**Background**

Working divers lift tools at arm's length and swim long distances in heavy gear. A research group wants a full-body assist exoskeleton for them. It is built onto a buoyancy jacket and adds power at both shoulders and both hips. Between dives and at demonstrations the suit hangs on a display stand, which is part of the delivery.

**Goals**

- Help each arm rise through at least 100 degrees, with 18 Nm at peak and 7.4 Nm continuously.
- Hold up a tool of 1 kg wet weight at each forearm.
- Help each thigh forward and backward with a force of up to 100 N, from 20 degrees back to 90 degrees forward.
- Keep up with a fin kick that sweeps 50 degrees once a second.
- Leave the other natural movements of arm and leg free.
- Run for a one-hour working dive on one charge.

**Constraints**

- Sea water to 150 m depth.
- With the power off, the diver must still be able to swim and must be able to free the legs completely by hand.
- A stop control must cut motor power whatever the software does. A snagged leg must not be loaded without limit.
- The suit takes a size L buoyancy jacket and a diving cylinder of 184 mm diameter. The cylinder must be changeable with everything else in place.
- Shoulder height must adjust by at least 80 mm.
- Mass in air: no more than 20 kg, stand included.
- Volume: ten a year.
- This is a premium research product. Function and safety come before cost, but tooling has to make sense for ten suits a year.

**Design reasoning**

## What the water and the diver ask

At 150 m the sea presses with 15 bar. On a 32 mm output shaft that is 1.5 MPa × 804 mm² = 1.2 kN of thrust, present even when the drive rests.

A kick of 50 degrees once a second peaks at π × 50 = 157 degrees/s. At the shoulder I size the linkage's swivel for 27 Nm, one and a half times the drive's 18 Nm peak, because a diver also pushes off-axis. The post's ball joint has to hold 30 Nm.

## Where to put power, and where not

| Choice | Taken | Alternative | Why it loses |
|---|---|---|---|
| Hip | Cords to a thigh sleeve; the diver's own hip is the joint | Hinged thigh bar | The front cord's lever reaches 270 mm, so 100 N make 27 Nm there. A bar on the same drive has 18 Nm, and it must line up with a joint inside the body |
| Cords per drive | Two, on one spool | One drive per cord | Two more drives, about 1.15 kg each |
| Shoulder | One powered axis, then free joints | A second powered axis | Two more drives, about 1.3 kg each |
| Reduction | 8.47 to 1, one planetary stage | 50 to 1 | The kick would need about 9,500 rpm, and a dead drive would be hard to push back |
| Sealing | Air-filled metal cases | Oil-filled with compensator | The housing's 2 mm waist sees only 1.5 × 40 / 2 = 30 MPa, so oil saves little and adds drag |

## One sealed drive, four times

Shoulders and hips share motor, gearing, housing and electronics. The motor gives 0.94 Nm rated and 2.4 Nm peak. Through 8.47 to 1 at 94% that is 7.5 and 19 Nm, and the driver limits it to 7.4 and 18.

Only the output bearing and the pieces that hold it differ. The hip's 30 × 41 mm crossed-roller ring is rated at 2.1 kN static. With a shoulder's estimated 34 Nm of tilt it would see 2 × 34 / 0.0355 + 0.44 × 1,206 = 2.4 kN. Shoulders therefore get a 50 × 66 mm ring, rated at 7.2 kN.

The shaft seal lies in an open gland. The sea presses it onto its floor, and a screwed cap keeps it in.

## Two cords that move by different amounts

Over the hip's range the front rope moves 438 mm and the rear one 270 mm. On equal coils, one would be 168 mm slack. The spool is stepped, with mean coils of 55 and 36 mm, so both take about 2.5 turns. Each groove is 1.85 mm wide for a 1.5 mm rope, so the rope winds on itself and cannot cross.

If 30% is lost in the sheath, a 100 N pull asks 143 N × 29.5 mm = 4.2 Nm of the full spool, within the rated 7.4.

At the spool's mean ratio of 7.3 the kick turns the motor at 157 × 7.3 × 8.47 / 6 = 1,620 rpm. Its 200 W at 0.94 Nm correspond to about 2,030 rpm. At the longest lever the kick needs 157 × 270 / 29.5 × 8.47 / 6 = 2,030 rpm, so no margin is left there.

A wire link in each cord opens at 200 N. Pull-to-release lace reels set the cord length and free the leg.

## An arm that follows the shoulder

Each shoulder drive sits on a post with seven height holes at 15 mm pitch. The post stands on a clamped 26 mm ball. Its 13 mm neck carries 30 Nm with 32 × 30,000 / (π × 13³) = 139 MPa, hence hardened stainless steel.

From the drive outward come the powered lever, a folding hinge, a swivel, an arm hinge and a sliding, turning cuff. At 27 Nm the swivel's shaft sees 175 MPa in its fillets, of 316's 205 MPa yield; its fatigue has to be worked out. The cuff is at most about 315 mm from the powered axis, so a 1 kg tool asks 3.1 Nm.

## Back frame, belt and cylinder

Two 2 mm plates clamp the jacket's back between them. The outer one is bent to a hat, which gives it depth. A vee-shaped support plate carries the hip drives, and a saddle seats the cylinder. The box brackets stand 6 mm clear of the cylinder on each side, and their screw heads 3.8 mm, so it goes in and out past them.

The front rope sheaths end on the belt. Milled ears and side plates carry the front plates, since webbing alone would not hold a sheath end against 100 N.

## Materials and processes for ten suits

Moulds and dies do not pay at this number. Parts are cut, bent, turned, milled or printed.

| Pieces | Material | Process | What it asks of the shape |
|---|---|---|---|
| Drive housings, covers | 6061 | Turned, milled, anodised | Housing seats bored from both ends, true to each other |
| Carriers, bearing hubs | 7075 | Turned, reamed | Each carrier is the drilling jig for its own ring |
| Output shafts | 316 | Turned, ground | Seal track and bearing seat ground true to the pilot |
| Gears | 42CrMo4 | Hobbed; ring broached | The ring is a plain through-form |
| Frame plates, brackets | 5052 | Laser, bend, anodise | One thickness, simple bends |
| Levers, knuckles, rails, arm bars | 6061 | Milled, anodised | Pockets open to a cutter |
| Swivel shafts, pivots | 316 | Turned | Round journals |
| Boxes, keypad, sensor cases | 6061 | Milled from solid | Flat seal faces |
| Front belt plates | PETG | Printed solid | A flat edge to stand on |
| Spool covers, saddle | ASA | Printed | A flat face on the bed |
| Straps | Webbing | Cut, ends sealed | Sewn laps |

The box lid spans 142 × 74 mm. At 6.5 mm thick it sees about 0.6 × 1.5 × 74² / 6.5² = 117 MPa.

## Bought parts, power and leads

Jacket, knee sleeves, reels, motors, bearings, seals, penetrators, battery pack and stand are bought.

The 25.2 V, 7 Ah pack holds 176 Wh and rides on the right, with the control box on the left. One 6 mm lead runs to each drive. Clips hold the leads that cross the back out of the cylinder's space, and the shoulder leads arch over their pads to leave slack for movement.

The stop button is normally closed and feeds a self-holding relay in the contactor's coil lead. A press or a broken core drops the contactor without software.

## Building and servicing it

1. Build and pressure-test drives, boxes, keypad and sensors as closed units, the drives with their leads.
2. Join outer plate, ball sockets, support plate and hip drives; add the posts with their shoulder drives and levers.
3. Clamp the jacket with the inner plate; add ears, belt, the rest of each arm, boxes and keypad.
4. Fit the sleeves, thread the ropes, lay the leads. Open boxes, keypad and sensors to connect these, then close and test them again.

A shoulder drive comes off as one sealed unit once its lever is unscrewed and its lead disconnected in the control box; a hip drive comes off with the support plate, in the reverse of step 2. Stainless threads in aluminium are set in jointing compound so that they come undone again.

## Check against the brief

| Target | Verdict |
|---|---|
| Arm lift 100 degrees | Met: 120 between stops, 114 in use |
| 18 Nm peak, 7.4 continuous | 19 and 7.5 calculated before seal drag, for which 7.5 leaves only 0.1 Nm. The drag has to be worked out; if it is more, the motor must be stronger. To be tested |
| 1 kg at each forearm | 3.1 Nm, and less than 5 with the linkage's own weight, of 7.4 rated; how the free joints pass it on to the arm is to be worked out and tested |
| 100 N at the thigh | 4.2 Nm of 7.4 with assumed sheath loss; to be tested |
| Hip 20 back, 90 forward | Met: 25 and 100 |
| Kick once a second | Motor speed suffices at the mean ratio, without margin at the longest lever; speed on a low battery has to be worked out, speed and cord control to be tested |
| Other movements free | Free joints provided; comfort to be tested |
| One-hour dive | 176 Wh allow a mean of 176 W; all drives at peak draw 17 A × 25.2 V = 428 W, so a dive's power budget has to be worked out, then tested |
| 150 m | Worst box wall estimated at 146 MPa, of 6061's 240 MPa yield. The keypad's face, 0.6 × 1.5 × 52² / 5² = 97 MPa if it were plain, has to be worked out with its openings; every case to be pressure-tested |
| Power off | Dials free the legs; until then a dead drive drags an estimated 25 N. That a front reel can let out up to 2 × 438 mm of lace isn't shown yet; if it can't, a larger reel is needed. To be tested |
| Stop, snag limit | Hard-wired stop, 200 N links; both to be tested |
| Jacket, cylinder | Met: size L, 184 mm, 6 mm clear at the brackets, 3.8 at their screw heads |
| Shoulder height 80 mm | Met: 90 mm |
| Mass 20 kg with stand | Missed: about 18.5 + 5.1 = 23.6 kg. An aluminium pole saves only 1.5 kg, so I ask the buyer: may the 20 kg hold for the suit alone? |
| Stand | Provided, with a cross foot that is screwed to the floor and sized for 150 N on a raised arm; stability to be tested |
| Ten a year | No moulds or dies for our own parts; the broach for the ring gear is not costed and must be weighed against wire erosion |
| Cost | Not costed |

These weak spots stay open. There is no brake, so a raised arm sinks when power fails, and the diver's own arm must then carry up to 5 / 0.315 = 16 N at the cuff. A brake that held this would resist the diver just as hard when swimming without power, so I ask the buyer whether the arm may sink. The idle cord runs slack by up to an estimated 56 mm at full flexion, and the controller must wind that in before each stroke; the time this takes has to be worked out. With the belt loose, the front rope guide sinks an estimated 6 mm under 100 N, so the instructions must call for a tight belt. There are no sacrificial anodes, so the anodising and the jointing compound must keep corrosion out; unless a sea-water soak shows that they do, anodes must be added.

## A stand that must not tip

The suit hangs 42 mm off the pole's axis, so (23 × 0.225 − 18.5 × 0.042) × 9.81 / 1.4 = 31 N at shoulder height would tip a round 450 mm base. The stand therefore has a cross foot of steel tube, 800 mm wide, with a hole for an M8 floor screw at each of its four ends.

I size it for a pull of 150 N on a raised arm, whose cuff is at most 1.49 + 0.315 = 1.8 m up. That makes 150 × 1.8 + 18.5 × 0.042 × 9.81 = 278 Nm, and a floor screw holds at most 278 / 0.78 = 356 N. Loose, the foot still tips at (23.6 × 0.283 − 18.5 × 0.042) × 9.81 / 1.4 = 41 N, or 32 N on a raised arm, so it is screwed down before the suit is hung up.

The model that follows is still over 20 kg with its stand; that waits for the buyer's answer.

design.py (build123d, millimetres) builds the pieces and their assembly, and ends with product, the parts list, where each made piece names the folder of its shop programs. Part 1 of 5:

FILE: design.py
"""Full-body diver assist exoskeleton: a buoyancy jacket with two powered shoulder linkages and two rope-driven hips, on its display stand."""

import functools
import math
from collections import defaultdict

from build123d import *


LEFT, RIGHT = 1, -1  # the wearer's sides, as signs of x
SIDES = {RIGHT: "right", LEFT: "left"}
X, Y, Z = Vector(1, 0, 0), Vector(0, 1, 0), Vector(0, 0, 1)
WORLD = Location()
ON_BASE = (Align.CENTER, Align.CENTER, Align.MIN)
PITCH = {2: 0.4, 2.5: 0.45, 3: 0.5, 4: 0.7, 5: 0.8, 6: 1, 7: 0.75, 8: 0.75, 10: 1, 12: 1}  # M7 to M12 are fine threads
CLEAR = {2: 2.4, 2.5: 2.9, 3: 3.4, 4: 4.5, 5: 5.5, 6: 6.6}
REAM_RUNOUT = 0.6
HOLES = []  # every drilled feature of the piece that was built last


# ---------------------------------------------------------------- features

def circle_of(diameter, count, start=0):
    turns = [math.radians(start + 360 * k / count) for k in range(count)]
    return [(diameter / 2 * math.cos(t), diameter / 2 * math.sin(t)) for t in turns]


def corners(x, y):
    return [(x, y), (-x, y), (-x, -y), (x, -y)]


def level(points, z):
    return [(x, y, z) for x, y in points]


def broken(profile):
    """(radius, z) points of a profile given as (diameter, z) or (diameter, z, chamfer)."""
    points, out = [Vector(p[0] / 2, p[1]) for p in profile], []
    for k, row in enumerate(profile):
        here, around = points[k], (points[k - 1], points[(k + 1) % len(points)])
        out += [here + (other - here).normalized() * row[2] for other in around] if len(row) > 2 else [here]
    return [(p.X, p.Y) for p in out]


def turned(profile, place=WORLD, mode=Mode.ADD):
    with BuildSketch(Plane.XZ) as half:
        with BuildLine():
            Polyline(*broken(profile), close=True)
        make_face()
    revolve(half.sketch.moved(place).faces(), Axis.Z.located(place), mode=mode)


def ring(bore, outside, z0, z1):
    return [(bore, z0), (outside, z0), (outside, z1), (bore, z1)]


def rounded_path(points, close=False):
    """Straights and arcs through (x, y) or (x, y, corner radius)."""
    spots, edges, stops = [Vector(*p[:2]) for p in points], [], []
    for k, row in enumerate(points):
        here = spots[k]
        if len(row) < 3:
            stops.append((here, None, here))
            continue
        a, b = ((other - here).normalized() for other in (spots[k - 1], spots[(k + 1) % len(spots)]))
        half = math.radians(a.get_angle(b)) / 2
        leg = row[2] / math.tan(half)
        stops.append((here + a * leg, here + (a + b).normalized() * (row[2] / math.sin(half) - row[2]), here + b * leg))
    for k, (start, middle, end) in enumerate(stops):
        if middle is not None:
            edges.append(Edge.make_three_point_arc(start, middle, end))
        following = stops[(k + 1) % len(stops)][0]
        if (close or k < len(stops) - 1) and (following - end).length > 1e-6:
            edges.append(Edge.make_line(end, following))
    return Wire(edges)


def prism(points, start, end, plane=Plane.XY, mode=Mode.ADD):
    """An outline on a plane, extruded from start to end along the plane's normal."""
    outline = Face(rounded_path(points, close=True)).moved(plane.offset(start).location)
    extrude(outline, end - start, dir=plane.z_dir, mode=mode)


def oblong(x0, x1, y0, y1, radius=0):
    return [(x, y, radius) if radius else (x, y) for x, y in ((x0, y0), (x1, y0), (x1, y1), (x0, y1))]


def centred(length, width, radius=0):
    return oblong(-length / 2, length / 2, -width / 2, width / 2, radius)


def beside(points, distance):
    """The same path, so far to its left."""
    spots, out = [Vector(*p[:2]) for p in points], []
    lefts = [Z.cross((b - a).normalized()) for a, b in zip(spots, spots[1:])]
    for k, row in enumerate(points):
        a, b = lefts[max(k - 1, 0)], lefts[min(k, len(lefts) - 1)]
        spot = spots[k] + (a + b) * (distance / (1 + a.dot(b)))
        out.append((spot.X, spot.Y, *(r - distance * math.copysign(1, a.cross(b).Z) for r in row[2:])))
    return out


def strip(points, thickness, start, end, plane=Plane.XY, mode=Mode.ADD):
    """Bent sheet or webbing along its middle line."""
    prism(beside(points, thickness / 2) + beside(points, -thickness / 2)[::-1], start, end, plane, mode)


def rod(start, end, diameter, mode=Mode.ADD):
    run = Vector(end) - Vector(start)
    add(Solid.make_cylinder(diameter / 2, run.length, Plane(start, z_dir=run)), mode=mode)


def drilled(points, way, diameter, depth, kind="drill", through=True):
    """Holes from the points along way; kind is drill, ream, or flat for a counterbore."""
    add([Solid.make_cylinder(diameter / 2, depth, Plane(p, z_dir=way)) for p in points], mode=Mode.SUBTRACT)
    if kind == "ream" and not through:
        add([Solid.make_cylinder(diameter / 2 - 0.1, depth + REAM_RUNOUT, Plane(p, z_dir=way)) for p in points], mode=Mode.SUBTRACT)
    HOLES.extend(dict(at=tuple(p), way=tuple(way), d=diameter, depth=depth, kind=kind, through=through and kind != "flat") for p in points)


def tapped(points, way, size, depth, through=False):
    """Tapped holes; a blind one is drilled two pitches deeper."""
    pitch = PITCH[size]
    add([Solid.make_cylinder(size / 2, depth, Plane(p, z_dir=way)) for p in points], mode=Mode.SUBTRACT)
    if not through:
        add([Solid.make_cylinder((size - pitch) / 2, depth + 2 * pitch, Plane(p, z_dir=way)) for p in points], mode=Mode.SUBTRACT)
    HOLES.extend(dict(at=tuple(p), way=tuple(way), d=size, depth=depth, kind="tap", pitch=pitch, through=through) for p in points)


def wire_along(path, diameter):
    section = Face(Wire.make_circle(diameter / 2, Plane(path @ 0, z_dir=path % 0)))
    return Solid.sweep(section, path)


def eased(rows, steps=2):
    """More rows between the given ones, on curves that never overshoot them."""
    rates = [[v - u for u, v in zip(a, b)] for a, b in zip(rows, rows[1:])]
    slopes = [rates[0], *([2 * p * q / (p + q) if p * q > 0 else 0 for p, q in zip(a, b)] for a, b in zip(rates, rates[1:])), rates[-1]]
    out = []
    for k in range(len(rates)):
        for t in (i / steps for i in range(steps)):
            weights = ((1 + 2 * t) * (1 - t) ** 2, t * t * (3 - 2 * t), t * (1 - t) ** 2, t * t * (t - 1))
            out.append([sum(w * v for w, v in zip(weights, values)) for values in zip(rows[k], rows[k + 1], slopes[k], slopes[k + 1])])
    return out + [list(rows[-1])]


def smooth_loop(points):
    return Wire([Edge.make_spline(points, periodic=True, parameters=list(range(len(points) + 1)))])


def cushion(plane, width, thickness, fullness):
    """A padded section: fullness 2 is an ellipse, 6 nearly square."""
    bulge = lambda v: math.copysign(abs(v) ** (2 / fullness), v)
    return smooth_loop([plane.from_local_coords((width / 2 * bulge(c), thickness / 2 * bulge(s))) for c, s in circle_of(2, 16, 360 / 32)])


def simple(profile):
    with BuildPart() as piece:
        turned(profile)
    return piece.part


# ---------------------------------------------------------------- sizes

# Sealed drive, shared by shoulders and hips. z = 0 is its mounting face, the output points to +z.
DRIVE_D, DRIVE_BORE, DRIVE_WALL_D, DRIVE_WAIST_D = 100, 82, 88, 80  # the waist bears 30 MPa at 15 bar
COVER_T, DRIVE_BACK = 5, -68
CROWN_D, CROWN_Z = 83, -78  # the rear cover's crown leaves 13.4 over the board for plugs and a loop of wire
SPIGOT_D, SPIGOT_BORE = DRIVE_BORE - 0.08, 76.4
CORD, GROOVE_W, GROOVE_DEPTH = 1.5, 2, 1.2  # O-rings are squeezed 20%
COVER_SCREWS = circle_of(92, 8, 22.5)
COVER_COUNTERBORE = 6.4  # for an ISO 4762 M3 head; it leaves 0.8 of wall at the rim
MOUNT_SCREWS = circle_of(73, 10)
RETAINER_D, RETAINER_FACE, RETAINER_SCREWS = 62, 3.5, circle_of(50, 12, 15)
OUTPUT_D, OUTPUT_FACE, PILOT_D, PILOT_DEPTH, OUTPUT_SCREWS = 32, 10, 12, 8, circle_of(22, 8, 22.5)
OUTPUT_DOWELS, DOWEL_SEAT, DOWEL_SLIP = circle_of(25, 2, 90), 2.98, 3.02  # two dowels carry the peak torque at 102 MPa
ROLLER_BORE, ROLLER_D, ROLLER_W, ROLLER_Z = 30, 41, 5, -9  # a hip's crossed-roller ring RAU3005 bears 0.8 kN of its 2.1
# A shoulder runs in a crossed-roller ring RA5008, and all behind it lies further back by that ring's width.
# The arm's 34 Nm of tilt and the sea's 1.2 kN of thrust load it with 1.8 kN of its 7.2
MAIN_BORE, MAIN_D, MAIN_W, MAIN_TOP, MAIN_SHOULDERS = 50, 66, 8, -11, (53.5, 60.5)
MAIN_Z, MAIN_CLAMP_T, MAIN_SCREWS, NECK_D = MAIN_TOP - MAIN_W, 2, circle_of(71, 12, 15), 80
SCALLOP_D, SCALLOPS = 60, circle_of(DRIVE_WALL_D + 60.6, 8)  # the flanges are cut away between their screws
PLANET_HOLES, HUB_HOLES, SHIELD_HOLES = (circle_of(17.5, 6), 4.5), (circle_of(21, 6), 6), ([circle_of(56, 9)[k] for k in (1, 2, 7, 8)], 16)  # for lightness
SEAL_D, SEAL_Z, SEAL_W, SEAL_CAP_T = 37, 0.2, 3, 1  # an open gland 3.3 deep: the sea presses the seal onto its floor and a cap keeps it in
NIP = 0.15  # rear cover, retainer and carrier stand so far off their seats, and so clamp the end shield and both rings of the output bearing
MODULE, SUN_TEETH, PLANET_TEETH, BACKLASH = 0.5, 17, 55, 0.04  # the rotor's front bearing passes over the sun
RING_TEETH = SUN_TEETH + 2 * PLANET_TEETH
RATIO = 1 + RING_TEETH / SUN_TEETH  # 144/17: the two encoders of a drive form a vernier, which tells each turn of a spool at power-on
PLANETS = circle_of(MODULE * (SUN_TEETH + PLANET_TEETH), 3)
GEAR_Z, GEAR_W, PLANET_PIN_D, NEEDLE_D = -22, 6, 6, 10  # needle cup HK0606
CARRIER_Z, CARRIER_RING_Z, CARRIER_RING_T = -15.7, -23.8, 1.5
CARRIER_DOWELS = circle_of(21, 2, 90)
TRUE_POSITION = 0.02  # zone of the dowel holes and pilots that meet between carrier, bearing hub and output shaft
CARRIER_SCREWS = circle_of(21, 2, 30) + circle_of(21, 2, 150)
RING_Z, RING_W, RING_SCREWS = -22.5, 7, circle_of(70, 6, 30)
STATOR_D, STATOR_Z, ROTOR_BORE = 76, -34, 30
ROTOR_BEARINGS_Z = (-34.5, -49.5)  # two 6800
WAVE_GAP = 0.7  # room for a wave washer
SPRING_SEAT = ROTOR_BEARINGS_Z[1] - WAVE_GAP
SHIELD_Z, SHIELD_T, WIRE_HOLE = -51, 3, (-30, 0)
DRIVER_D, DRIVER_Z, DRIVER_SCREWS, BOARD_T = 72, -58, circle_of(62, 3), 1.6
DRIVE_PORT = (0, 22)
THICK_WIRE = 2.4  # solder hole for 2.5 mm2
# Angled AMASS board sockets, male where power comes in: plus pin to the right of the middle, length with the plug in, height of the wires
POWER_SOCKETS = {"XT30PW-M": (-2.5, 24, 2.6), "XT30PW-F": (2.5, 24, 2.6), "XT60PW-M": (3.6, 28, 4.2), "XT60PW-F": (-3.6, 28, 4.2)}
DRIVER_SOCKETS = {"CAN": (28.3, -9.5), "thermistor": (22, -17)}
BUS_PLUG, PHASE_WIRES = ("XT30PW-M", (-6.5, -26), -90), [(-23.5, y) for y in (13, 0, -13)]  # a plug is its kind, its place and its turn from +y
DRIVE_RATED, DRIVE_PEAK = 7.4, 18  # N m; at 94% the gear makes 7.5 and 19 of the motor's 0.94 and 2.4, and the driver limits the current


def o_ring_groove(diameter, bore, z0, z1):
    return [(diameter, z0), (bore - 2 * GROOVE_DEPTH, z0), (bore - 2 * GROOVE_DEPTH, z1), (diameter, z1)]


FRONT_GROOVES, REAR_GROOVES, RETAINER_GROOVE = (-11.5, -8), (-64.5, -61), -2
COVER_RIM = [(SPIGOT_BORE, -14), (SPIGOT_D, -14, 0.4), *(p for z in FRONT_GROOVES for p in o_ring_groove(SPIGOT_D, DRIVE_BORE, z - GROOVE_W / 2, z + GROOVE_W / 2)),
             (SPIGOT_D, -COVER_T), (DRIVE_D, -COVER_T, 0.3), (DRIVE_D, 0, 0.3)]
GEAR_COVER = [(ROLLER_D, 0, 0.5), (ROLLER_D, ROLLER_Z), (38, ROLLER_Z), (38, -10.5), (SPIGOT_BORE, -10.5), *COVER_RIM]
SHOULDER_COVER = [(ROLLER_D, 0, 0.5), (ROLLER_D, ROLLER_Z + ROLLER_W), (38, ROLLER_Z + ROLLER_W), (38, ROLLER_Z), (MAIN_SHOULDERS[1], ROLLER_Z), (MAIN_SHOULDERS[1], MAIN_TOP),
                  (MAIN_D, MAIN_TOP), (MAIN_D, MAIN_Z + NIP, 0.3), (SPIGOT_BORE, MAIN_Z + NIP), *((d, z - MAIN_W, *edge) for d, z, *edge in COVER_RIM), (NECK_D, -MAIN_W), (NECK_D, 0, 0.3)]
BEARING_HUB = [(0, ROLLER_Z), (ROLLER_BORE, ROLLER_Z), (ROLLER_BORE, ROLLER_Z + ROLLER_W, 0.3), (36, ROLLER_Z + ROLLER_W, 0.3), (36, MAIN_TOP + 1.5), (MAIN_SHOULDERS[0], MAIN_TOP + 1.5),
               (MAIN_SHOULDERS[0], MAIN_TOP), (MAIN_BORE + 0.01, MAIN_TOP), (MAIN_BORE + 0.01, MAIN_Z + NIP, 0.4), (42, MAIN_Z + NIP), (42, ROLLER_Z - MAIN_W + NIP),
               (PILOT_D, ROLLER_Z - MAIN_W + NIP, 0.3), (PILOT_D, ROLLER_Z - MAIN_W + 2.5), (0, ROLLER_Z - MAIN_W + 2.5)]
RETAINER = [(SEAL_D, RETAINER_FACE, 0.4), (SEAL_D, SEAL_Z), (OUTPUT_D + 0.3, SEAL_Z), (OUTPUT_D + 0.3, -3.5), (37.4, -3.5), (37.4, -4), (ROLLER_D - 0.06, -4, 0.3),
            *o_ring_groove(ROLLER_D - 0.06, ROLLER_D, RETAINER_GROOVE - GROOVE_W / 2, RETAINER_GROOVE + GROOVE_W / 2),
            (ROLLER_D - 0.06, NIP), (RETAINER_D, NIP), (RETAINER_D, RETAINER_FACE, 1)]
HOUSING = [(DRIVE_BORE, -COVER_T, 0.8), (DRIVE_BORE, -15), (STATOR_D, -15, 0.3), (STATOR_D, RING_Z), (62, RING_Z), (62, -24.5), (17, -24.5), (17, -29.5),
           (19, -29.5), (19, STATOR_Z, 0.3), (24, STATOR_Z), (24, -27.5), (74, -27.5), (74, STATOR_Z), (STATOR_D, STATOR_Z), (STATOR_D, SHIELD_Z, 0.5),
           (DRIVE_BORE, SHIELD_Z), (DRIVE_BORE, DRIVE_BACK, 0.8), (DRIVE_D, DRIVE_BACK, 0.3), (DRIVE_D, -62), (DRIVE_WALL_D, -62), (DRIVE_WALL_D, -48),
           (DRIVE_WAIST_D, -48), (DRIVE_WAIST_D, -18), (DRIVE_WALL_D, -18), (DRIVE_WALL_D, -11), (DRIVE_D, -11), (DRIVE_D, -COVER_T, 0.3)]
REAR_COVER = [(0, CROWN_Z), (CROWN_D, CROWN_Z, 2), (CROWN_D, DRIVE_BACK - COVER_T), (DRIVE_D, DRIVE_BACK - COVER_T, 0.5), (DRIVE_D, DRIVE_BACK - NIP, 0.3), (SPIGOT_D, DRIVE_BACK - NIP),
              *(p for z in REAR_GROOVES for p in o_ring_groove(SPIGOT_D, DRIVE_BORE, z - GROOVE_W / 2, z + GROOVE_W / 2)),
              (SPIGOT_D, SHIELD_Z - SHIELD_T, 0.5), (SPIGOT_BORE, SHIELD_Z - SHIELD_T), (SPIGOT_BORE, CROWN_Z + COVER_T), (0, CROWN_Z + COVER_T)]
SHIELD = [(17, SHIELD_Z - SHIELD_T), (DRIVE_BORE - 0.06, SHIELD_Z - SHIELD_T), (DRIVE_BORE - 0.06, SHIELD_Z, 0.4), (24, SHIELD_Z), (24, -44.5),
          (19, -44.5, 0.3), (19, SPRING_SEAT), (17, SPRING_SEAT)]
OUTPUT_SHAFT = [(0, ROLLER_Z + 2.5), (PILOT_D, ROLLER_Z + 2.5), (PILOT_D, ROLLER_Z + NIP, 0.3), (ROLLER_BORE + 0.01, ROLLER_Z + NIP, 0.4), (ROLLER_BORE + 0.01, ROLLER_Z + ROLLER_W),
                (OUTPUT_D, ROLLER_Z + ROLLER_W), (OUTPUT_D, OUTPUT_FACE, 0.8), (PILOT_D, OUTPUT_FACE, 0.3), (PILOT_D, OUTPUT_FACE - PILOT_DEPTH), (0, OUTPUT_FACE - PILOT_DEPTH)]
CARRIER = [(5, CARRIER_Z), (MAIN_SHOULDERS[0], CARRIER_Z, 2), (MAIN_SHOULDERS[0], MAIN_TOP, 0.3), (33, MAIN_TOP), (33, ROLLER_Z), (PILOT_D - 0.03, ROLLER_Z), (PILOT_D - 0.03, ROLLER_Z + 2, 0.3), (5, ROLLER_Z + 2)]
SUN_TIP, ROTOR_SEAT = MODULE * (SUN_TEETH + 2), 10.01
ROTOR_SHAFT = [(3.5, -54.5), (7.96, -54.5, 0.3), (7.96, -52), (9.6, -52), (9.6, -49.7), (ROTOR_SEAT, -49.5), (ROTOR_SEAT, -44.5), (12.5, -44.5), (12.5, -43.5),
               (ROTOR_BORE - 0.04, -43.5, 0.3), (ROTOR_BORE - 0.04, -35.5, 0.3), (12.5, -35.5), (12.5, -34.5), (ROTOR_SEAT, -34.5), (ROTOR_SEAT, -29.5, 0.3),
               (7.2, -29.5), (7.2, GEAR_Z - 0.3), (SUN_TIP - 0.04, GEAR_Z - 0.3), (SUN_TIP - 0.04, GEAR_Z + GEAR_W - 0.1), (3.5, GEAR_Z + GEAR_W - 0.1)]
PLANET = [(NEEDLE_D, 0, 0.3), (MODULE * (PLANET_TEETH + 2), 0), (MODULE * (PLANET_TEETH + 2), GEAR_W), (NEEDLE_D, GEAR_W, 0.3)]
RING_GEAR = [(MODULE * (RING_TEETH - 1.8), 0), (STATOR_D - 0.06, 0, 0.4), (STATOR_D - 0.06, RING_W, 0.4), (MODULE * (RING_TEETH - 1.8), RING_W)]
ROD_D, ROD_TOP, ROD_END = 3, -1.5, -54.2

# Hip spool and its flooded cover, on the drive's axis. Each groove is one rope wide: the rope winds on itself and cannot cross, and the cover, 0.5 off the rims, keeps it in.
# As the thigh comes forward the front coil grows from 51 to 59 and the rear one shrinks from 40 to 32, the same way as the cords' levers do
ROPE_D, SHEATH_D, SUPPORT_T = 1.5, 5, 3
SPOOL_GROOVES, SPOOL_GROOVE_W = [(12.6, 46.5, 61), (17.1, 29, 43)], 1.85  # front and rear: height, root and rim
COILS = (55, 36)  # mean diameter of each rope's working turns
SPOOL_STEP, SPOOL_TOP, ROPE_ANCHORS = 15.2, 19.5, (19, 11.3)
FRONT_RIM, REAR_RIM = (rim for _, _, rim in SPOOL_GROOVES)


def rope_groove(z, root, rim):
    return [(rim, z - SPOOL_GROOVE_W / 2), (root, z - SPOOL_GROOVE_W / 2), (root, z + SPOOL_GROOVE_W / 2), (rim, z + SPOOL_GROOVE_W / 2)]


SPOOL = [(0, OUTPUT_FACE - 2), (PILOT_D - 0.05, OUTPUT_FACE - 2, 0.3), (PILOT_D - 0.05, OUTPUT_FACE), (FRONT_RIM, OUTPUT_FACE), *rope_groove(*SPOOL_GROOVES[0]),
         (FRONT_RIM, SPOOL_STEP), (REAR_RIM, SPOOL_STEP), *rope_groove(*SPOOL_GROOVES[1]), (REAR_RIM, SPOOL_TOP), (0, SPOOL_TOP)]
NOZZLE_END, COVER_SEAT, COVER_TOP = 30, 10, 25.5
SPOOL_COVER = [(0, SUPPORT_T), (68, SUPPORT_T), (68, 17), (48, COVER_TOP), (0, COVER_TOP)]
SPOOL_ROOM = [(0, 0), (63, 0), (63, 8), (FRONT_RIM + 1, 9), (FRONT_RIM + 1, SPOOL_STEP + 0.6), (REAR_RIM + 1, SPOOL_STEP + 0.6), (REAR_RIM + 1, COVER_TOP - 2), (0, COVER_TOP - 2)]
SPOOL_COVER_SCREWS = [p for k, p in enumerate(MOUNT_SCREWS) if k % 5 in (2, 3)]  # above and below, where they are clear of the cylinder
HIP_DRIVE_SCREWS = [p for p in MOUNT_SCREWS if p not in SPOOL_COVER_SCREWS]
GUIDE_D, GUIDE_L, GUIDE_HEAD_D, GUIDE_HEAD_H, GUIDE_BORE, BELL_R, BELL_ANGLE = 7, 10, 9, 6, 2, 15, 28  # end fitting of a sheath

# Back frame: x across, y backward, z above the floor
PLATE_T, JACKET_BACK_Y, JACKET_WALL = 2, 22, 4
HAT_X, HAT_Y, HAT_FOOT, HAT_Z = 56, 70, 84, (975, 1320)
BOLT_X, TOE_X, TIE_Z = 73, 44, 1111  # each ball socket is screwed to the hat's foot and to its crown
FRAME_BOLTS, TOE_SCREWS = ([(side * x, TIE_Z) for side in SIDES] for x in (BOLT_X, TOE_X))
WALL_WINDOWS = [(990, 1028), (1040, 1078), (1150, 1192), (1204, 1246), (1258, 1304)]
HIP_DRIVE_X, HIP_DRIVE_Z, WING_X, WING_Y, VEE_TOP, WING_TOP = 120, 1028, (100, 168), 102, 1093, 1121
SUPPORT_BOLTS = [(0, z) for z in (990, 1035, 1080)]
VEE_X, VEE_WINDOWS = (22, 66), (1009, 1059)
BAND_W, BAND_Z, BAND_X, CYLINDER_D, CYLINDER_Y = 50, 1225, 36, 184, 171  # seat for a 184 mm diving cylinder, whose dome starts level with the hat's top, below the shoulder drives
SADDLE_W, SADDLE_ENDS, SADDLE_BOLTS = 60, (-42, 72), [(0, -35), (0, 65)]  # from the middle of the band
CYLINDER_ROOM = 6  # on each side
BRACKET_X, BRACKET_BOLTS, BOX_Y, BOX_Z = CYLINDER_D / 2 + CYLINDER_ROOM + SUPPORT_T, [(118, 1084), (156, 1084)], 180, 1195
REAR_GUIDE_X, REAR_GUIDE_TILT, GUIDE_TAB_Z, GUIDE_TAB_W, GUIDE_TAB_L = 188, 36, 1114, 22, 32  # the guide points at the back of the thigh
CLIP_X, CLIP_REACH, CLIP_RISE, BUNDLE_REACH, BUNDLE_RISE = 42, 10, 4, 15, 1.5  # clips keep the leads that cross the back in front of the cylinder
TOP_CLIP_Z, MIDDLE_CLIP_Z, BOTTOM_CLIP_Z = HAT_Z[1] - 7, 1155, HAT_Z[0] + 7

# Post, measured from its ball
BALL_X, BALL_Y, BALL_Z, BALL_D, BALL_NECK, STUD_SEAT, STUD_L = 132, 62, 1122, 26, 13, 22, 14  # the neck bears 139 MPa at 30 Nm
SOCKET_W, SOCKET_Z, SEAT_ANGLE, BALL_CLAMP_Z, BALL_CLAMP_SCREWS = 44, (-19, -3), 30, (-2.5, 8), circle_of(36, 2, 70) + circle_of(36, 2, 110)
SOCKET_BOLTS = [(x, sum(SOCKET_Z) / 2) for x in (-14, 14)]


def ball_seat(z):
    """Diameter and height on the cones that grip the ball above and below its middle."""
    return (BALL_D - 2 * abs(z) * math.sin(math.radians(SEAT_ANGLE))) / math.cos(math.radians(SEAT_ANGLE)), z


SOCKET_SEAT = [ball_seat(SOCKET_Z[1]), ball_seat(-9)]
BALL_CLAMP = [ball_seat(BALL_CLAMP_Z[1]), ball_seat(3), (ball_seat(3)[0], BALL_CLAMP_Z[0], 0.3), (SOCKET_W, BALL_CLAMP_Z[0], 0.3), (SOCKET_W, BALL_CLAMP_Z[1], 0.3)]
SPLAY, BALL_RANGE = 15, 20
BALL_SWAY = (-8, BALL_RANGE)  # inward and forward the post lands on the back frame, a low-set pad on the waist ear at -7; on the stand, the pole stops the left one at -7
POST_W, POST_T, POST_Z, FOOT_BOLTS = 40, 6, (45, 226), [(-9, 54), (9, 54)]
HEIGHT_STEP, HEIGHT_TRAVEL, GUIDE_Z, GUIDE_BACK, LOCK_X = 15, 90, 111, 9.5, 9
GUIDE_SCREWS, CLINCH_HOLE = corners(26, 18), 8.75  # hole for an M6 clinch nut
SHOULDER_Z, PAD_D, PAD_T, TAIL_W = 278, 136, 4, 86
TAIL_END = GUIDE_Z - 25 - SHOULDER_Z
COLLAR_TOP, COLLAR_H, COLLAR_T, COLLAR_SCREWS = -52, 27, 10, [(-33, -72), (33, -72)]
CLIP_SCREW = (0, 56)
STOP_D, STOP_H, STOP_HOLES = 12, 18, circle_of(116, 4, 45)  # two of the four holes take the lever's end stops
LEVER_STOP = [(0, 0), (STOP_D, 0, 0.3), (STOP_D, STOP_H, 1), (0, STOP_H)]

# Belt, left half; the line is the plates' outer face
BELT_Z, BELT_H, BELT_W, WEB_T, BELT_T, KNUCKLE_R = 1222, 48, 38, 1.5, 5, 7
SLOT_H, PLY = BELT_W + 1, WEB_T + 0.1
BELT_LINE = [(160, 10), (199, -85, 150), (199, -170, 100), (131, -325)]
EAR_HINGE, EAR_T, LUG_T, LUG_R, EAR_SPREAD, EAR_SIZING = (153, 8), 6, 4, 6, 78, 15  # a second hinge hole narrows the belt
EAR_BOLTS = [(BOLT_X, BELT_Z - EAR_SPREAD), (BOLT_X, BELT_Z + EAR_SPREAD)]
LUG_X = (EAR_HINGE[0] - EAR_SIZING - 8, EAR_HINGE[0] + 8)
KEEPER, BELT_HINGE, BELT_SLOT = 42, 84, 114  # along the line's last straight
TONGUE_H, FRONT_GUIDE_Z = 28, -17  # the side plate's tongue in the front plate's fork; the seat of the rope guide
CLAMP_X, CLAMP_Y, CLAMP_T, CLAMP_SCREWS = 120, -335, 6.5, corners(7, 7)
FRONT_BELT_Y, FRONT_BAR_X, WEB_BAR_D, BUCKLE_L = -319, 76, 4, 56

# Shoulder linkage
LEVER_L, LEVER_H, LEVER_Z, LEVER_SEAT, FORK_GAP = 62, 46, (OUTPUT_FACE, 38), 34, 30
FOLD_Z, FOLD_RANGE = 26, (-40, 45)
FORK_ROOT, LAND_W = 9, 16  # each flat heel of the knuckle meets a land in the fork's root face to face; 12.8 Nm press them with 28 MPa at most
HEEL_ANGLE, ROOT_SLANT = (FOLD_RANGE[1] - FOLD_RANGE[0]) / 2, sum(FOLD_RANGE) / 2
KNUCKLE_W, KNUCKLE_H, SHAFT_RISE, NOSE_END, NOSE_H, SLIT_W, SLIT_ROOT = 26, 27.2, 18, 30, 20, 1.5, 10
NOSE_BOLTS, NOSE_BORE = [(24, -9.8), (24, 9.8)], 18
JOURNAL_D, BUSH_D, BUSH_L = 11.95, 14, 15  # at 18 Nm the arm hinge presses 46 MPa on the edge of its bush, which bears 140
SWIVEL_D, SWIVEL_BUSH_D, SWIVEL_BUSH_L, END_BUSH = 14, 16, 12, (18.3, 28.3)  # the second bush lies so deep in the rail; 27 Nm press each with 13 MPa
SWIVEL_FILLET, GROOVE_R, SWIVEL_NECK = 1.5, 2, 11.2  # 27 Nm bend the shaft with 100 MPa: 175 in its fillets and 135 in its groove
FLANGE_END, FLANGE_D, SWIVEL_RANGE, STOP_PIN_R = 46, 28, 90, 12.6
RAIL_START = FLANGE_END + WAVE_GAP + 1
RAIL_H, RAIL_IN, RAIL_OUT, RAIL_L, RAIL_TIP, PIVOT_Y = 30, 24, 36, 123, 111, 50
RAIL_SLOT = (PIVOT_Y - 17, RAIL_TIP - 5)
RAIL_BOLTS = [(16.4, side * (SWIVEL_NECK + 3.1) / 2) for side in SIDES]
PEG_ROW, INDEX_T = 10, 4
RAIL_HOLES = [(y, z) for y in range(PIVOT_Y - 12, RAIL_SLOT[1], 6) for z in (-PEG_ROW, PEG_ROW)]
GROOVE_AT, SWIVEL_ENDS = RAIL_START + RAIL_BOLTS[0][0] - 0.1, (NOSE_END - NOSE_BORE - REAM_RUNOUT, RAIL_START + END_BUSH[1] - 1)
SWIVEL_SHOULDERS = [(SWIVEL_D - 0.02, NOSE_END + SWIVEL_FILLET), (SWIVEL_D - 0.05, FLANGE_END)]
SWIVEL_SHAFT = [(0, SWIVEL_ENDS[0]), (SWIVEL_D - 0.02, SWIVEL_ENDS[0], 0.8), SWIVEL_SHOULDERS[0], (18, NOSE_END + SWIVEL_FILLET, 0.3), (18, FLANGE_END - 3), (FLANGE_D, FLANGE_END - 3),
                (FLANGE_D, FLANGE_END), SWIVEL_SHOULDERS[1], (SWIVEL_D - 0.05, SWIVEL_ENDS[1], 0.5), (0, SWIVEL_ENDS[1])]
EYE_T, PIVOT_FLANGE = BUSH_L - 1, 2.5
PIVOT_L = PIVOT_FLANGE + BUSH_L + WAVE_GAP
ARM_PIVOT = [(0, 0), (26, 0, 0.3), (26, PIVOT_FLANGE, 0.3), (JOURNAL_D, PIVOT_FLANGE), (JOURNAL_D, PIVOT_L, 0.3), (0, PIVOT_L)]
RAIL_STOP = [(0, 0), (12, 0, 0.5), (12, 22, 1), (6, 22), (6, 36, 1), (0, 36)]
BAR_L, BAR_W, BAR_NECK, BAR_IN, BAR_OUT, BAR_FLOOR, CHANNEL_W = 255, 28, 24, -19, 3, -15.5, 22
CUFF_AT, CUFF_TRAVEL = 228, (-55, 5)
SHELL_T, SHELL_W, PAD_W, FOAM_T, STRAP_W = 2.5, 62, 84, 8, 25
CUFF_JOURNAL, CUFF_HEAD_D, CUFF_HEAD_T, CUFF_WAVE, STOP_STUD = 13.95, 22, 1.5, 0.5, (7.1, 8)
CUFF_PIVOT_L = PIVOT_FLANGE + SHELL_T + CUFF_HEAD_T
CUFF_PIVOT = [(6.4, 0), (CUFF_JOURNAL, 0, 0.3), (CUFF_JOURNAL, CUFF_PIVOT_L - CUFF_HEAD_T), (CUFF_HEAD_D, CUFF_PIVOT_L - CUFF_HEAD_T), (CUFF_HEAD_D, CUFF_PIVOT_L, 0.8),
              (13.44, CUFF_PIVOT_L), (6.4, CUFF_PIVOT_L - 3.52)]  # countersunk for ISO 10642 M6, so that only its smooth head lies under the pad
SHELL_LINE = [(-58, -36), (-24, -PIVOT_FLANGE - SHELL_T / 2, 25), (24, -PIVOT_FLANGE - SHELL_T / 2, 25), (58, -36)]
SHELL_SLOT = (6, 10)  # from each end
CUFF_LOOP = [(12, -100, 60), (68, -124, 30), (102, -80)]
CUFF_BUCKLE_L, STRAP_END = 44, (-66, 13)  # the strap's free end, along the buckle from its middle and outward
SHORT_TAIL, RELEASE_CORD = 65, [(16, 24, -1), (30, 22, -6), (50, 17, -24), (66, 12, -34)]
POSE = {RIGHT: (0, 6, -10, -15, 48, 0), LEFT: (30, 11, 15, 9, -15, 0)}
SHOULDER_RANGE, ARM_RANGE = (-15, 105), (-48, 55)
CUFF_RANGE, CUFF_STOP = (-40, 40), (0, 23, -PIVOT_FLANGE)  # a standoff, pressed flush into the shell, meets the bar
LIFTED = (30, 0, 0, 0)

# Battery and control box: x along, z up from the floor's outside
BOX_ROOM, BOX_WALL, BOX_FLOOR, BOX_H, BOX_LID_T, BOX_CORD = (142, 74, 8.5), 5, 6, 66, 6.5, 2
BOX_SCREWS = [(x, y) for x in (-54, 0, 54) for y in (-44, 44)] + [(-78, 0), (78, 0)]
BOX_MOUNTS = BOX_SCREWS[:4]
LID_RIM = 1.5  # props the walls against the sea: at 15 bar they bear 146 MPa, the floor 114, the lid 121
PORT_Y, PORT_LOW, PORT_MIDDLE, PORT_HIGH = 19, 18, 37, 56
MAIN_PORTS = {"plus": (1, PORT_Y, PORT_HIGH), "minus": (1, -PORT_Y, PORT_HIGH), "test": (-1, PORT_Y, PORT_MIDDLE)}  # each core of the battery lead has a gland of its own
BATTERY_PORTS = {"switch": (1, PORT_Y, PORT_LOW), "charge": (1, -PORT_Y, PORT_LOW), "relief": (-1, -PORT_Y, PORT_MIDDLE), **MAIN_PORTS}
CONTROL_PORTS = {"right shoulder": (1, -PORT_Y, PORT_LOW), "keypad": (1, -PORT_Y, PORT_MIDDLE), "left shoulder": (1, PORT_Y, PORT_MIDDLE),
                 "right hip": (-1, -PORT_Y, PORT_LOW), "thigh sensors": (-1, -PORT_Y, PORT_MIDDLE), "left hip": (-1, PORT_Y, PORT_LOW), **MAIN_PORTS}
FITTINGS = {"switch": "Power switch", "charge": "Charge socket", "relief": "Relief valve", "test": "Test plug"}
LEAK_PROBE_AT, WELL_L, LEDGE_Z = (40, 26), 129, 11
TRAY_POSTS, TRAY_SCREWS, TRAY_T, STANDOFF_L, STANDOFF_HOLE, SPACER_L, BOX_BOARD = corners(67.6, 29), corners(58, 27), 1.5, 5, 4.2, 35, (126, 64, 4)
TRAY_Z = LEDGE_Z + SPACER_L
CELL_WIRES, OUTLET_PLUG, CHARGE_PLUG = [(6, 16), (0, -16)], ("XT60PW-F", (52, -16), 0), ("XT30PW-M", (35, 5), 0)  # protection board
CONTACTOR_WIRES, INLET_PLUG = [(9, -11.5), (21, -2.5)], ("XT60PW-M", (4, -6), 0)  # controller board
DRIVE_PLUGS = {name: ("XT30PW-F", (32, 14.8 * (k - 1.5)), -90) for k, name in enumerate(("right hip", "right shoulder", "left shoulder", "left hip"))}
PROTECTION_SOCKETS = {"balance lead": (-54, 6), "thermistor": (-11, 4), "power switch": (-42, -24), "leak probe": (-56, -14)}
CONTROLLER_SOCKETS = {"converter": (-24, 25), "computer": (-42, 25), "keypad": (-56, 11), "thigh sensors": (-56, -3), "leak probe": (-56, -15), "contactor coil": (-8, -24),
                      **{f"{name} CAN": (1 + 8 * (k % 2), -26.5 + 8 * (k // 2)) for k, name in enumerate(DRIVE_PLUGS)}}
CELL_D, CELL_L, PACK_VOLTS = 18.4, 65, 25.2

# Keypad: y up, z out of its face
KEYPAD, KEYPAD_ROOM, KEYPAD_H, KEYPAD_FLOOR, FACE_T, KEYPAD_SCREWS = (64, 108, 7), (52, 96, 13), 28, 5, 6, corners(27, 49)
WINDOW, WINDOW_AT, WINDOW_T = (23, 39, 2.5), (-9, 13), 4
KNOBS = [(15, 35), (15, 19), (15, 3)]
BUTTONS = [(-18, -29), (-6, -29), (6, -29), (18, -29), (12, -15)]  # the first is the stop, the second the start
KNOB = [(0, 13), (12, 13, 0.8), (12, 0, 0.3), (4, 0), (4, 8), (0, 8)]
KEYPAD_PORTS, KEYPAD_BOARD, KEYPAD_POSTS, POST_H = [(-7, 18), (13, 18)], (44, 80, 8), corners(13, 30), 4  # board and posts
KEYPAD_SOCKETS = {"control box": (-8, -20), "thigh sensors": (8, -20), "display": (-13, 17), "knobs": (14, 15), "buttons": (15, -5)}
KEYPAD_PLACE = Pos(-43, -187, 1333) * Rot(0, 0, -12) * Rot(72, 0, 0) * Rot(0, 0, 15)

# Thigh sensor: y up, z out of its lid
SENSOR, SENSOR_ROOM, SENSOR_H, SENSOR_FLOOR, SENSOR_LID_T, SENSOR_SCREWS = (42, 66, 4), (32, 54, 10), 22, 3, 4, corners(17, 29)
SENSOR_SOCKETS = {"bus in": (-6.5, 8.8), "bus out": (6.5, 8.8)}
SENSOR_PORTS, SENSOR_BOARD, SENSOR_POSTS = [(-8, 14), (8, 14)], (27, 44, 6), [(0, -16), (0, 16)]  # board and posts

# Jacket. Panels wrap round the torso's axis: degrees from the front, inner and outer radius, bottom and top.
TORSO, CLOTH_T = Vector(0, -155, 0), 2
SIDE_PANEL = [(7, 158, 166, 1060, 1165), (12, 148, 174, 1020, 1190), (28, 146, 176, 1006, 1200), (46, 146, 176, 1008, 1245), (66, 146, 176, 1002, 1262), (88, 144, 178, 998, 1262),
              (110, 140, 180, 1000, 1290), (126, 146, 190, 1005, 1345), (138, 162, 198, 1020, 1372), (146, 180, 198, 1050, 1370)]
POCKET = [(5, 172, 178, 1050, 1165), (8, 164, 190, 1015, 1188), (20, 160, 200, 988, 1192), (38, 160, 205, 992, 1192), (58, 160, 204, 1008, 1192), (80, 160, 199, 1016, 1192),
          (98, 160, 192, 1022, 1188), (106, 164, 176, 1040, 1160)]
FLAP = [(9, 180, 188, 1160, 1186), (14, 176, 199, 1144, 1193), (36, 176, 210, 1122, 1195), (60, 176, 209, 1130, 1195), (82, 176, 203, 1152, 1195), (94, 180, 191, 1172, 1188)]
POCKET_PIPING = [(11, 1038), (26, 1052), (42, 1068), (58, 1086), (74, 1108), (90, 1136)]
PANEL_PIPING = [(58, 1249), (68, 1251), (78, 1252), (88, 1253)]
POCKET_HEM = [(10, 1140), (9, 1100), (9, 1060), (10, 1028), (16, 1004), (28, 996), (42, 1001), (58, 1014), (80, 1022)]
FLAP_HEM = [(15, 1152), (21, 1145), (28, 1138), (35, 1134)]
ARMHOLE = (46, 138)
BACK_PANEL = [(92, 1458, 40), (124, 1380, 80), (124, 1100, 80), (100, 1000, 40)]  # left half of its outline
SHOULDER_STRAPS = {
    RIGHT: [(-50, 8, 1418, 66, 14), (-68, -18, 1440, 86, 18), (-92, -52, 1460, 98, 18), (-108, -100, 1444, 102, 18), (-112, -134, 1396, 94, 16), (-112, -154, 1335, 86, 14), (-110, -180, 1292, 76, 12), (-109, -192, 1280, 52, 6)],
    LEFT: [(58, 8, 1404, 70, 14), (66, -20, 1413, 88, 18), (72, -56, 1412, 98, 18), (58, -100, 1382, 96, 18), (38, -132, 1335, 90, 16), (30, -160, 1285, 84, 14), (42, -190, 1245, 72, 12), (48, -202, 1232, 52, 6)]}
STRAP_ENDS = {RIGHT: (-118, -266, 1226), LEFT: (102, -276, 1185)}
HOSE_D, HOSE_PITCH, VALVE_AT = 26, 6, (62, -52, 1421)
HOSE_LINE = [(40, -72, 1444), (12, -98, 1434), (-14, -128, 1396), (-30, -164, 1340), (-32, -190, 1286), (-24, -222, 1250), (0, -258, 1240), (36, -283, 1236), (72, -292, 1228)]
D_RING_W, D_RING_WIRE = 44, 4.5
DUMP_CORD_X, LANYARD_END, BINDING_D = 30, (-28, -5, 793), 5
BACK_PAD_T = 20

# Knee sleeve: z = 0 at the knee opening, which looks to -y. Rows: height, width, depth.
SLEEVE_T, THIGH_D, CALF_D, ANKLE_D, KNEE_HOLE = 4, 140, 126, 112, 50
SLEEVE_ROWS = [(-370, 110, 110), (-340, ANKLE_D, ANKLE_D), (-280, ANKLE_D, ANKLE_D), (-200, 106, 112), (-115, CALF_D, CALF_D), (-55, CALF_D, CALF_D), (0, 130, 128),
               (55, THIGH_D, THIGH_D), (115, THIGH_D, THIGH_D), (175, THIGH_D, THIGH_D), (240, THIGH_D, THIGH_D)]
TAB_L, TAB_W, TAB_SEAM, THIGH_STRAP_Z, REEL_Z, SENSOR_Z, DIAL_D = 84, 48, 21, (77, 121), 196, 132, 38
SLEEVE_TABS = {"Thigh": (THIGH_D + 2 * WEB_T, THIGH_STRAP_Z[1], 100), "Calf": (CALF_D, -85, 12), "Ankle": (ANKLE_D, -310, 95)}  # diameter, height, degrees inward from the front
# A thigh strap goes once round, rides up on its own inner end and laps it by so many degrees; its hook tab takes hold anywhere on its loop face.
# That lets out 150, for thighs from the sleeve's relaxed 415 to 560, and 24 cm2 of hooks hold 165 N against the 53 N of hoop tension that a cord needs.
STRAP_LAP, STRAP_RAMP, RAMP_R, STRAP_STARTS = 122, 20, 30, (202, 240)  # the inner ends lie so many degrees inward from the front
SLEEVE_TOP = [(-90, 232), (-58, 232, 14), (-22, 172, 40), (22, 172, 40), (58, 205, 14), (90, 205)]  # from front to back
PULL_W, KEEPER_Z = 15, 138
STAY_ANGLE, STAYS = 62, {"Knee": (-55, 55), "Shin": (-280, -115)}
LEG_PLACES = {RIGHT: Pos(-146, -228, 512) * Rot(0, 4, 0) * Rot(-3, 0, 0) * Rot(0, 0, 6), LEFT: Pos(174, -208, 520) * Rot(0, -13, 0) * Rot(0, 0, -4)}
HIP, HIP_RANGE = (95, -170, 960), (-25, 100)  # the wearer's own hip; the rear cord wraps the buttock 110 from it
HIP_LEVER, CORD_PULL = 160, 100  # the front cord's lever 10 degrees forward (it runs from 90 to 270, the rear one from 185 to 110), and a cord's peak pull in N
REEL_LUG = (13, 17, 6.5)

# Display stand
POLE_AT, POLE_D, POLE_TOP, BASE_W, COLLAR_Z = (30, 45), 38, 1700, 800, 1630
COLLAR_TURN, KNOB_TURN, PEG_AT, PEG_D = 52, -75, -42, 16
ROPE_SLING_D, SLING_L = 9, 144
SLING_R, SLING_EYE = (PEG_D + ROPE_SLING_D) / 2 - 0.2, (28, -80)

# The hip's whole range moves 438 of the front rope and 270 of the rear one in 2.5 turns; each groove holds 3 besides its dead turn.
# On the stand the front ropes hang wound in. On the upright wearer the spool pays them out to 400, the cords are tied short and the reels drawn snug:
# at 100 degrees the rope's end is then still 13 off its guide.
ROPE_OUT = {(RIGHT, 0): 50, (LEFT, 0): 185, (RIGHT, 180): 320, (LEFT, 180): 280}  # bare rope below each front (0) and rear (180) guide
EYE_Z, LINK_WIRE, LINK_L = -41, 1.5, 13  # the link in the rope's eye opens at 200 N, twice a cord's peak pull
REAR_ARCH = [(105.5, 119.5, 1082), (109, 120, 1128), (120, 121, 1172), (152, 122, 1188), (181, 116, 1162)]
SHEATH_ARCH = {RIGHT: [(196, -140, 1322), (150, -285, 1303)], LEFT: [(198, -150, 1360), (134, -290, 1348)]}
POCKET_BULGE = 70  # the pockets hold the front ropes so far off the straight line
TIE_AT = (10, 6, 0)  # hose clip behind the keypad


# ---------------------------------------------------------------- sealed drive

def flank_points(teeth, tip, root, backlash):
    """For each involute tooth: root, middle and tip of one flank, then tip, middle and root of the other."""
    pitch_r, angle = MODULE * teeth / 2, math.radians(20)
    involute = lambda a: math.tan(a) - a
    half = lambda r: (math.pi * MODULE / 2 - backlash) / (2 * pitch_r) + involute(angle) - involute(math.acos(min(pitch_r * math.cos(angle) / r, 1)))
    radii = [pitch_r - root * MODULE, pitch_r, pitch_r + tip * MODULE]
    tooth = [(r, -half(r)) for r in radii] + [(r, half(r)) for r in radii[::-1]]
    turns = [2 * math.pi * k / teeth for k in range(teeth)]
    return [[(r * math.cos(t + a), r * math.sin(t + a)) for r, a in tooth] for t in turns]


def gear_face(flanks, z):
    edges = []
    for tooth, following in zip(flanks, flanks[1:] + flanks[:1]):
        edges += [Edge.make_three_point_arc(*tooth[:3]), Edge.make_line(*tooth[2:4]), Edge.make_three_point_arc(*tooth[3:]), Edge.make_line(tooth[5], following[0])]
    return Face(Wire(edges)).moved(Pos(0, 0, z))


def ring_gaps():
    return flank_points(RING_TEETH, 1.25, 1.1, -BACKLASH)


def scallops():
    with Locations(*SCALLOPS):
        Cylinder(SCALLOP_D / 2, -2 * CROWN_Z, mode=Mode.SUBTRACT)


def front_cover(profile, flange, retainer_thread):
    with BuildPart() as cover:
        turned(profile)
        scallops()
        drilled(level(COVER_SCREWS, flange), -Z, CLEAR[3], COVER_T)
        drilled(level(COVER_SCREWS, flange), -Z, COVER_COUNTERBORE, 3.1, "flat")
        tapped(level(MOUNT_SCREWS, 0), -Z, 3, 7)
        tapped(level(RETAINER_SCREWS, 0), -Z, 3, retainer_thread)
    return cover.part

def make_gear_cover():
    return front_cover(GEAR_COVER, 0, 7)


def make_shoulder_cover():
    with BuildPart() as cover:
        add(front_cover(SHOULDER_COVER, -MAIN_W, 6.4))
        tapped(level(MAIN_SCREWS, MAIN_Z + NIP), Z, 2.5, 6.5)
    return cover.part


def make_bearing_hub():
    """It sits on the output shaft in place of a hip's inner ring; the carrier's screws and dowels pass through it."""
    with BuildPart() as hub:
        turned(BEARING_HUB)
        drilled(level(CARRIER_DOWELS, ROLLER_Z), -Z, DOWEL_SLIP, MAIN_W - NIP, "ream")
        drilled(level(CARRIER_SCREWS, ROLLER_Z), -Z, CLEAR[3], MAIN_W - NIP)
        drilled([(0, 0, ROLLER_Z)], -Z, ROD_D + 0.03, MAIN_W - 2.5, "ream")
    return hub.part


def make_bearing_clamp():
    with BuildPart() as clamp:
        turned(ring(MAIN_SHOULDERS[1], SPIGOT_BORE - 0.4, 0, MAIN_CLAMP_T))
        drilled(level(MAIN_SCREWS, MAIN_CLAMP_T), -Z, 2.7, MAIN_CLAMP_T)
    return clamp.part


def make_seal_retainer():
    with BuildPart() as retainer:
        turned(RETAINER)
        drilled(level(RETAINER_SCREWS, RETAINER_FACE), -Z, CLEAR[3], RETAINER_FACE)
    return retainer.part


def make_seal_cap():
    with BuildPart() as cap:
        turned(ring(OUTPUT_D + 1.5, RETAINER_D - 2, 0, SEAL_CAP_T))
        drilled(level(RETAINER_SCREWS, SEAL_CAP_T), -Z, CLEAR[3], SEAL_CAP_T)
    return cap.part


def make_drive_housing():
    with BuildPart() as housing:
        turned(HOUSING)
        scallops()
        tapped(level(COVER_SCREWS, -COVER_T), -Z, 3, 6, through=True)
        tapped(level(COVER_SCREWS, DRIVE_BACK), Z, 3, 6, through=True)
        tapped(level(RING_SCREWS, RING_Z), -Z, 3, 5, through=True)
    return housing.part


def make_rear_cover():
    with BuildPart() as cover:
        turned(REAR_COVER)
        scallops()
        drilled(level(COVER_SCREWS, DRIVE_BACK - COVER_T), Z, CLEAR[3], COVER_T - NIP)
        tapped([(*DRIVE_PORT, CROWN_Z)], Z, 10, COVER_T, through=True)
    return cover.part


def make_end_shield():
    with BuildPart() as shield:
        turned(SHIELD)
        with Locations(*level(DRIVER_SCREWS, DRIVER_Z)):
            Cylinder(3.5, SHIELD_Z - SHIELD_T - DRIVER_Z, align=ON_BASE)
        tapped(level(DRIVER_SCREWS, DRIVER_Z), Z, 3, SHIELD_Z - DRIVER_Z, through=True)
        drilled([(*WIRE_HOLE, SHIELD_Z - SHIELD_T)], Z, 10, SHIELD_T)
        drilled(level(SHIELD_HOLES[0], SHIELD_Z - SHIELD_T), Z, SHIELD_HOLES[1], SHIELD_T)
    return shield.part


def make_output_shaft():
    with BuildPart() as shaft:
        turned(OUTPUT_SHAFT)
        tapped(level(OUTPUT_SCREWS, OUTPUT_FACE), -Z, 3, 7.5)
        tapped(level(CARRIER_SCREWS, ROLLER_Z + NIP), Z, 3, 5.5)
        drilled(level(CARRIER_DOWELS, ROLLER_Z + NIP), Z, DOWEL_SEAT, 5, "ream", through=False)
        drilled(level(OUTPUT_DOWELS, OUTPUT_FACE), -Z, DOWEL_SEAT, 5, "ream", through=False)
        drilled([(0, 0, ROLLER_Z + 2.5)], Z, ROD_D + 0.03, ROD_TOP - ROLLER_Z - 2.5, "ream", through=False)
    return shaft.part


def make_carrier():
    with BuildPart() as carrier:
        turned(CARRIER)
        drilled(level(PLANETS, CARRIER_Z), Z, PLANET_PIN_D - 0.02, ROLLER_Z - CARRIER_Z, "ream")
        drilled(level(CARRIER_DOWELS, CARRIER_Z), Z, DOWEL_SLIP, ROLLER_Z - CARRIER_Z, "ream")
        drilled(level(CARRIER_SCREWS, CARRIER_Z), Z, CLEAR[3], ROLLER_Z - CARRIER_Z)
        drilled(level(CARRIER_SCREWS, CARRIER_Z), Z, 6, 3.2, "flat")
    return carrier.part


def make_carrier_ring():
    with BuildPart() as plate:
        turned(ring(24, 48, 0, CARRIER_RING_T))
        drilled(level(PLANETS, CARRIER_RING_T), -Z, PLANET_PIN_D - 0.02, CARRIER_RING_T, "ream")
    return plate.part


def make_rotor_shaft():
    with BuildPart() as shaft:
        turned(ROTOR_SHAFT)
        gaps = Face(Wire.make_circle(SUN_TIP, Plane.XY.offset(GEAR_Z - 1))) - gear_face(flank_points(SUN_TEETH, 1.05, 1.25, BACKLASH), GEAR_Z - 1)
        extrude(gaps, GEAR_W + 2, dir=Z, mode=Mode.SUBTRACT)
        drilled(level(HUB_HOLES[0], -43.5), Z, HUB_HOLES[1], 8)
    return shaft.part


def make_planet():
    with BuildPart() as planet:
        extrude(gear_face(flank_points(PLANET_TEETH, 1, 1.25, BACKLASH), 0), GEAR_W, dir=Z)
        Hole(NEEDLE_D / 2)
        chamfer(planet.edges().filter_by(lambda edge: edge.is_closed), 0.3)
        drilled(level(PLANET_HOLES[0], GEAR_W), -Z, PLANET_HOLES[1], GEAR_W)
    return planet.part


def make_ring_gear():
    with BuildPart() as gear:
        turned(RING_GEAR)
        extrude(gear_face(ring_gaps(), 0), RING_W, dir=Z, mode=Mode.SUBTRACT)
        drilled(level(RING_SCREWS, RING_W), -Z, 3.2, RING_W)
    return gear.part


def make_encoder_rod():
    return simple(ring(0, ROD_D, ROD_END, ROD_TOP))


def make_driver_board():
    with BuildPart() as board:
        Cylinder(DRIVER_D / 2, BOARD_T, align=ON_BASE)
        drilled(level(DRIVER_SCREWS, 0), Z, 3.2, BOARD_T)
        drilled([(*WIRE_HOLE, 0)], Z, 6, BOARD_T)
        drilled(level(PHASE_WIRES, 0), Z, THICK_WIRE, BOARD_T)
    return board.part


def make_stator():
    """Lamination stack with an end winding on each side."""
    return simple([(45, -45), (48, -45), (48, -50, 1.5), (72, -50, 1.5), (72, -45), (STATOR_D - 0.04, -45), (STATOR_D - 0.04, STATOR_Z),
                   (72, STATOR_Z), (72, -29, 1.5), (48, -29, 1.5), (48, STATOR_Z), (45, STATOR_Z)])


def make_spool():
    """Each rope ends under its groove in a swaged stop."""
    with BuildPart() as spool:
        turned(SPOOL)
        drilled(level(OUTPUT_SCREWS, OUTPUT_FACE), Z, CLEAR[3], SPOOL_TOP - OUTPUT_FACE)
        drilled(level(OUTPUT_DOWELS, OUTPUT_FACE), Z, DOWEL_SLIP, 4.5, "ream", through=False)
        for (z, _, rim), anchor, face, way in zip(SPOOL_GROOVES, ROPE_ANCHORS, (OUTPUT_FACE, SPOOL_TOP), (Z, -Z)):
            drilled([(-anchor, 0, face)], way, 3.4, abs(z - face) + 1.8, "flat")
            drilled([(-rim / 2, 0, z)], X, 2, rim / 2 - anchor - 1, "flat")
    return spool.part


def make_spool_cover():
    """It has a pair of sheath seats for either hand."""
    with BuildPart() as cover:
        turned(SPOOL_COVER)
        for side in SIDES:
            prism([(side * x, z) for x, z in ((14.5, 8), (32.5, 8), (32.5, 17), (22, 22), (14.5, 22))], -NOZZLE_END, -11, Plane.XZ)
        for x, y in SPOOL_COVER_SCREWS:
            rod((x, y, SUPPORT_T), (x, y, COVER_SEAT), 10)
        turned(SPOOL_ROOM, mode=Mode.SUBTRACT)
        drilled(level(SPOOL_COVER_SCREWS, COVER_TOP), -Z, 3.6, COVER_TOP)
        drilled(level(SPOOL_COVER_SCREWS, COVER_TOP), -Z, 6.2, COVER_TOP - COVER_SEAT, "flat")
        for x, y in HIP_DRIVE_SCREWS:  # room for the drive's own screws
            prism(centred(7, 8), SUPPORT_T, SUPPORT_T + 3.4, Plane((0.9 * x, 0.9 * y, 0), x_dir=(x, y, 0)), Mode.SUBTRACT)
        drilled(level(circle_of(30, 6), COVER_TOP), -Z, 8, 3)  # drains
        for (z, _, rim), coil in zip(SPOOL_GROOVES, COILS):
            mouths = [(side * coil / 2, NOZZLE_END, z) for side in SIDES]
            drilled(mouths, -Y, 3, NOZZLE_END)
            drilled(mouths, -Y, SHEATH_D + 0.4, 6, "flat")
            inner = coil / 2 - 4
            for side in SIDES:  # each passage widens toward the empty groove
                prism(oblong(side * inner, side * coil / 2, 0, math.sqrt((rim / 2 + 0.5) ** 2 - inner ** 2)), z - 1.5, z + 1.5, mode=Mode.SUBTRACT)
    return cover.part


def make_rope_guide(screwed):
    """The sheath ends in its head; the rope leaves over a bell mouth."""
    throat, leg, flare = GUIDE_BORE / 2, BELL_R * math.tan(math.radians(BELL_ANGLE / 2)), math.radians(BELL_ANGLE)
    with BuildPart() as guide:
        if screwed:
            hexagon(GUIDE_HEAD_D, 0, GUIDE_HEAD_H)
        else:
            Cylinder(GUIDE_HEAD_D / 2, GUIDE_HEAD_H, align=ON_BASE)
        turned([(0, 0), (GUIDE_D, 0), (GUIDE_D, -GUIDE_L, 0.3), (0, -GUIDE_L)])
        bore = [(0, 1), (throat, 1), (throat, leg - GUIDE_L, BELL_R), (throat + leg * math.tan(flare), -GUIDE_L), (0, -GUIDE_L)]
        revolve(Face(rounded_path(bore, close=True)).moved(Plane.XZ.location), Axis.Z, mode=Mode.SUBTRACT)
        rod((0, 0, 1), (0, 0, GUIDE_HEAD_H), SHEATH_D + 0.1, Mode.SUBTRACT)
    return guide.part


# ---------------------------------------------------------------- back frame

BACKWARD = Plane((0, 0, 0), x_dir=-X, z_dir=Y)  # for outlines that are the same on both sides
FORWARD = Plane.XZ


def upright(points, y):
    return [(x, y, z) for x, z in points]


def both_sides(points):
    return [(-p[0], *p[1:]) for p in points[::-1]] + list(points)


def other_hand(make):
    """The right-hand twin of a left-hand piece."""
    twin = make().mirror(Plane.YZ)
    for hole in HOLES:
        hole.update({key: (-hole[key][0], *hole[key][1:]) for key in ("at", "way")})
    return twin


def make_inner_plate():
    back = JACKET_BACK_Y - JACKET_WALL
    with BuildPart() as plate:
        prism(oblong(-86, 86, 1090, 1340, 16), back - PLATE_T, back, BACKWARD)
        for z in (1160, 1270):
            prism(oblong(-60, 60, z - 45, z + 45, 20), 0, back, BACKWARD, Mode.SUBTRACT)
        drilled(upright(FRAME_BOLTS + both_sides(EAR_BOLTS), back), -Y, CLEAR[5], PLATE_T)
    return plate.part
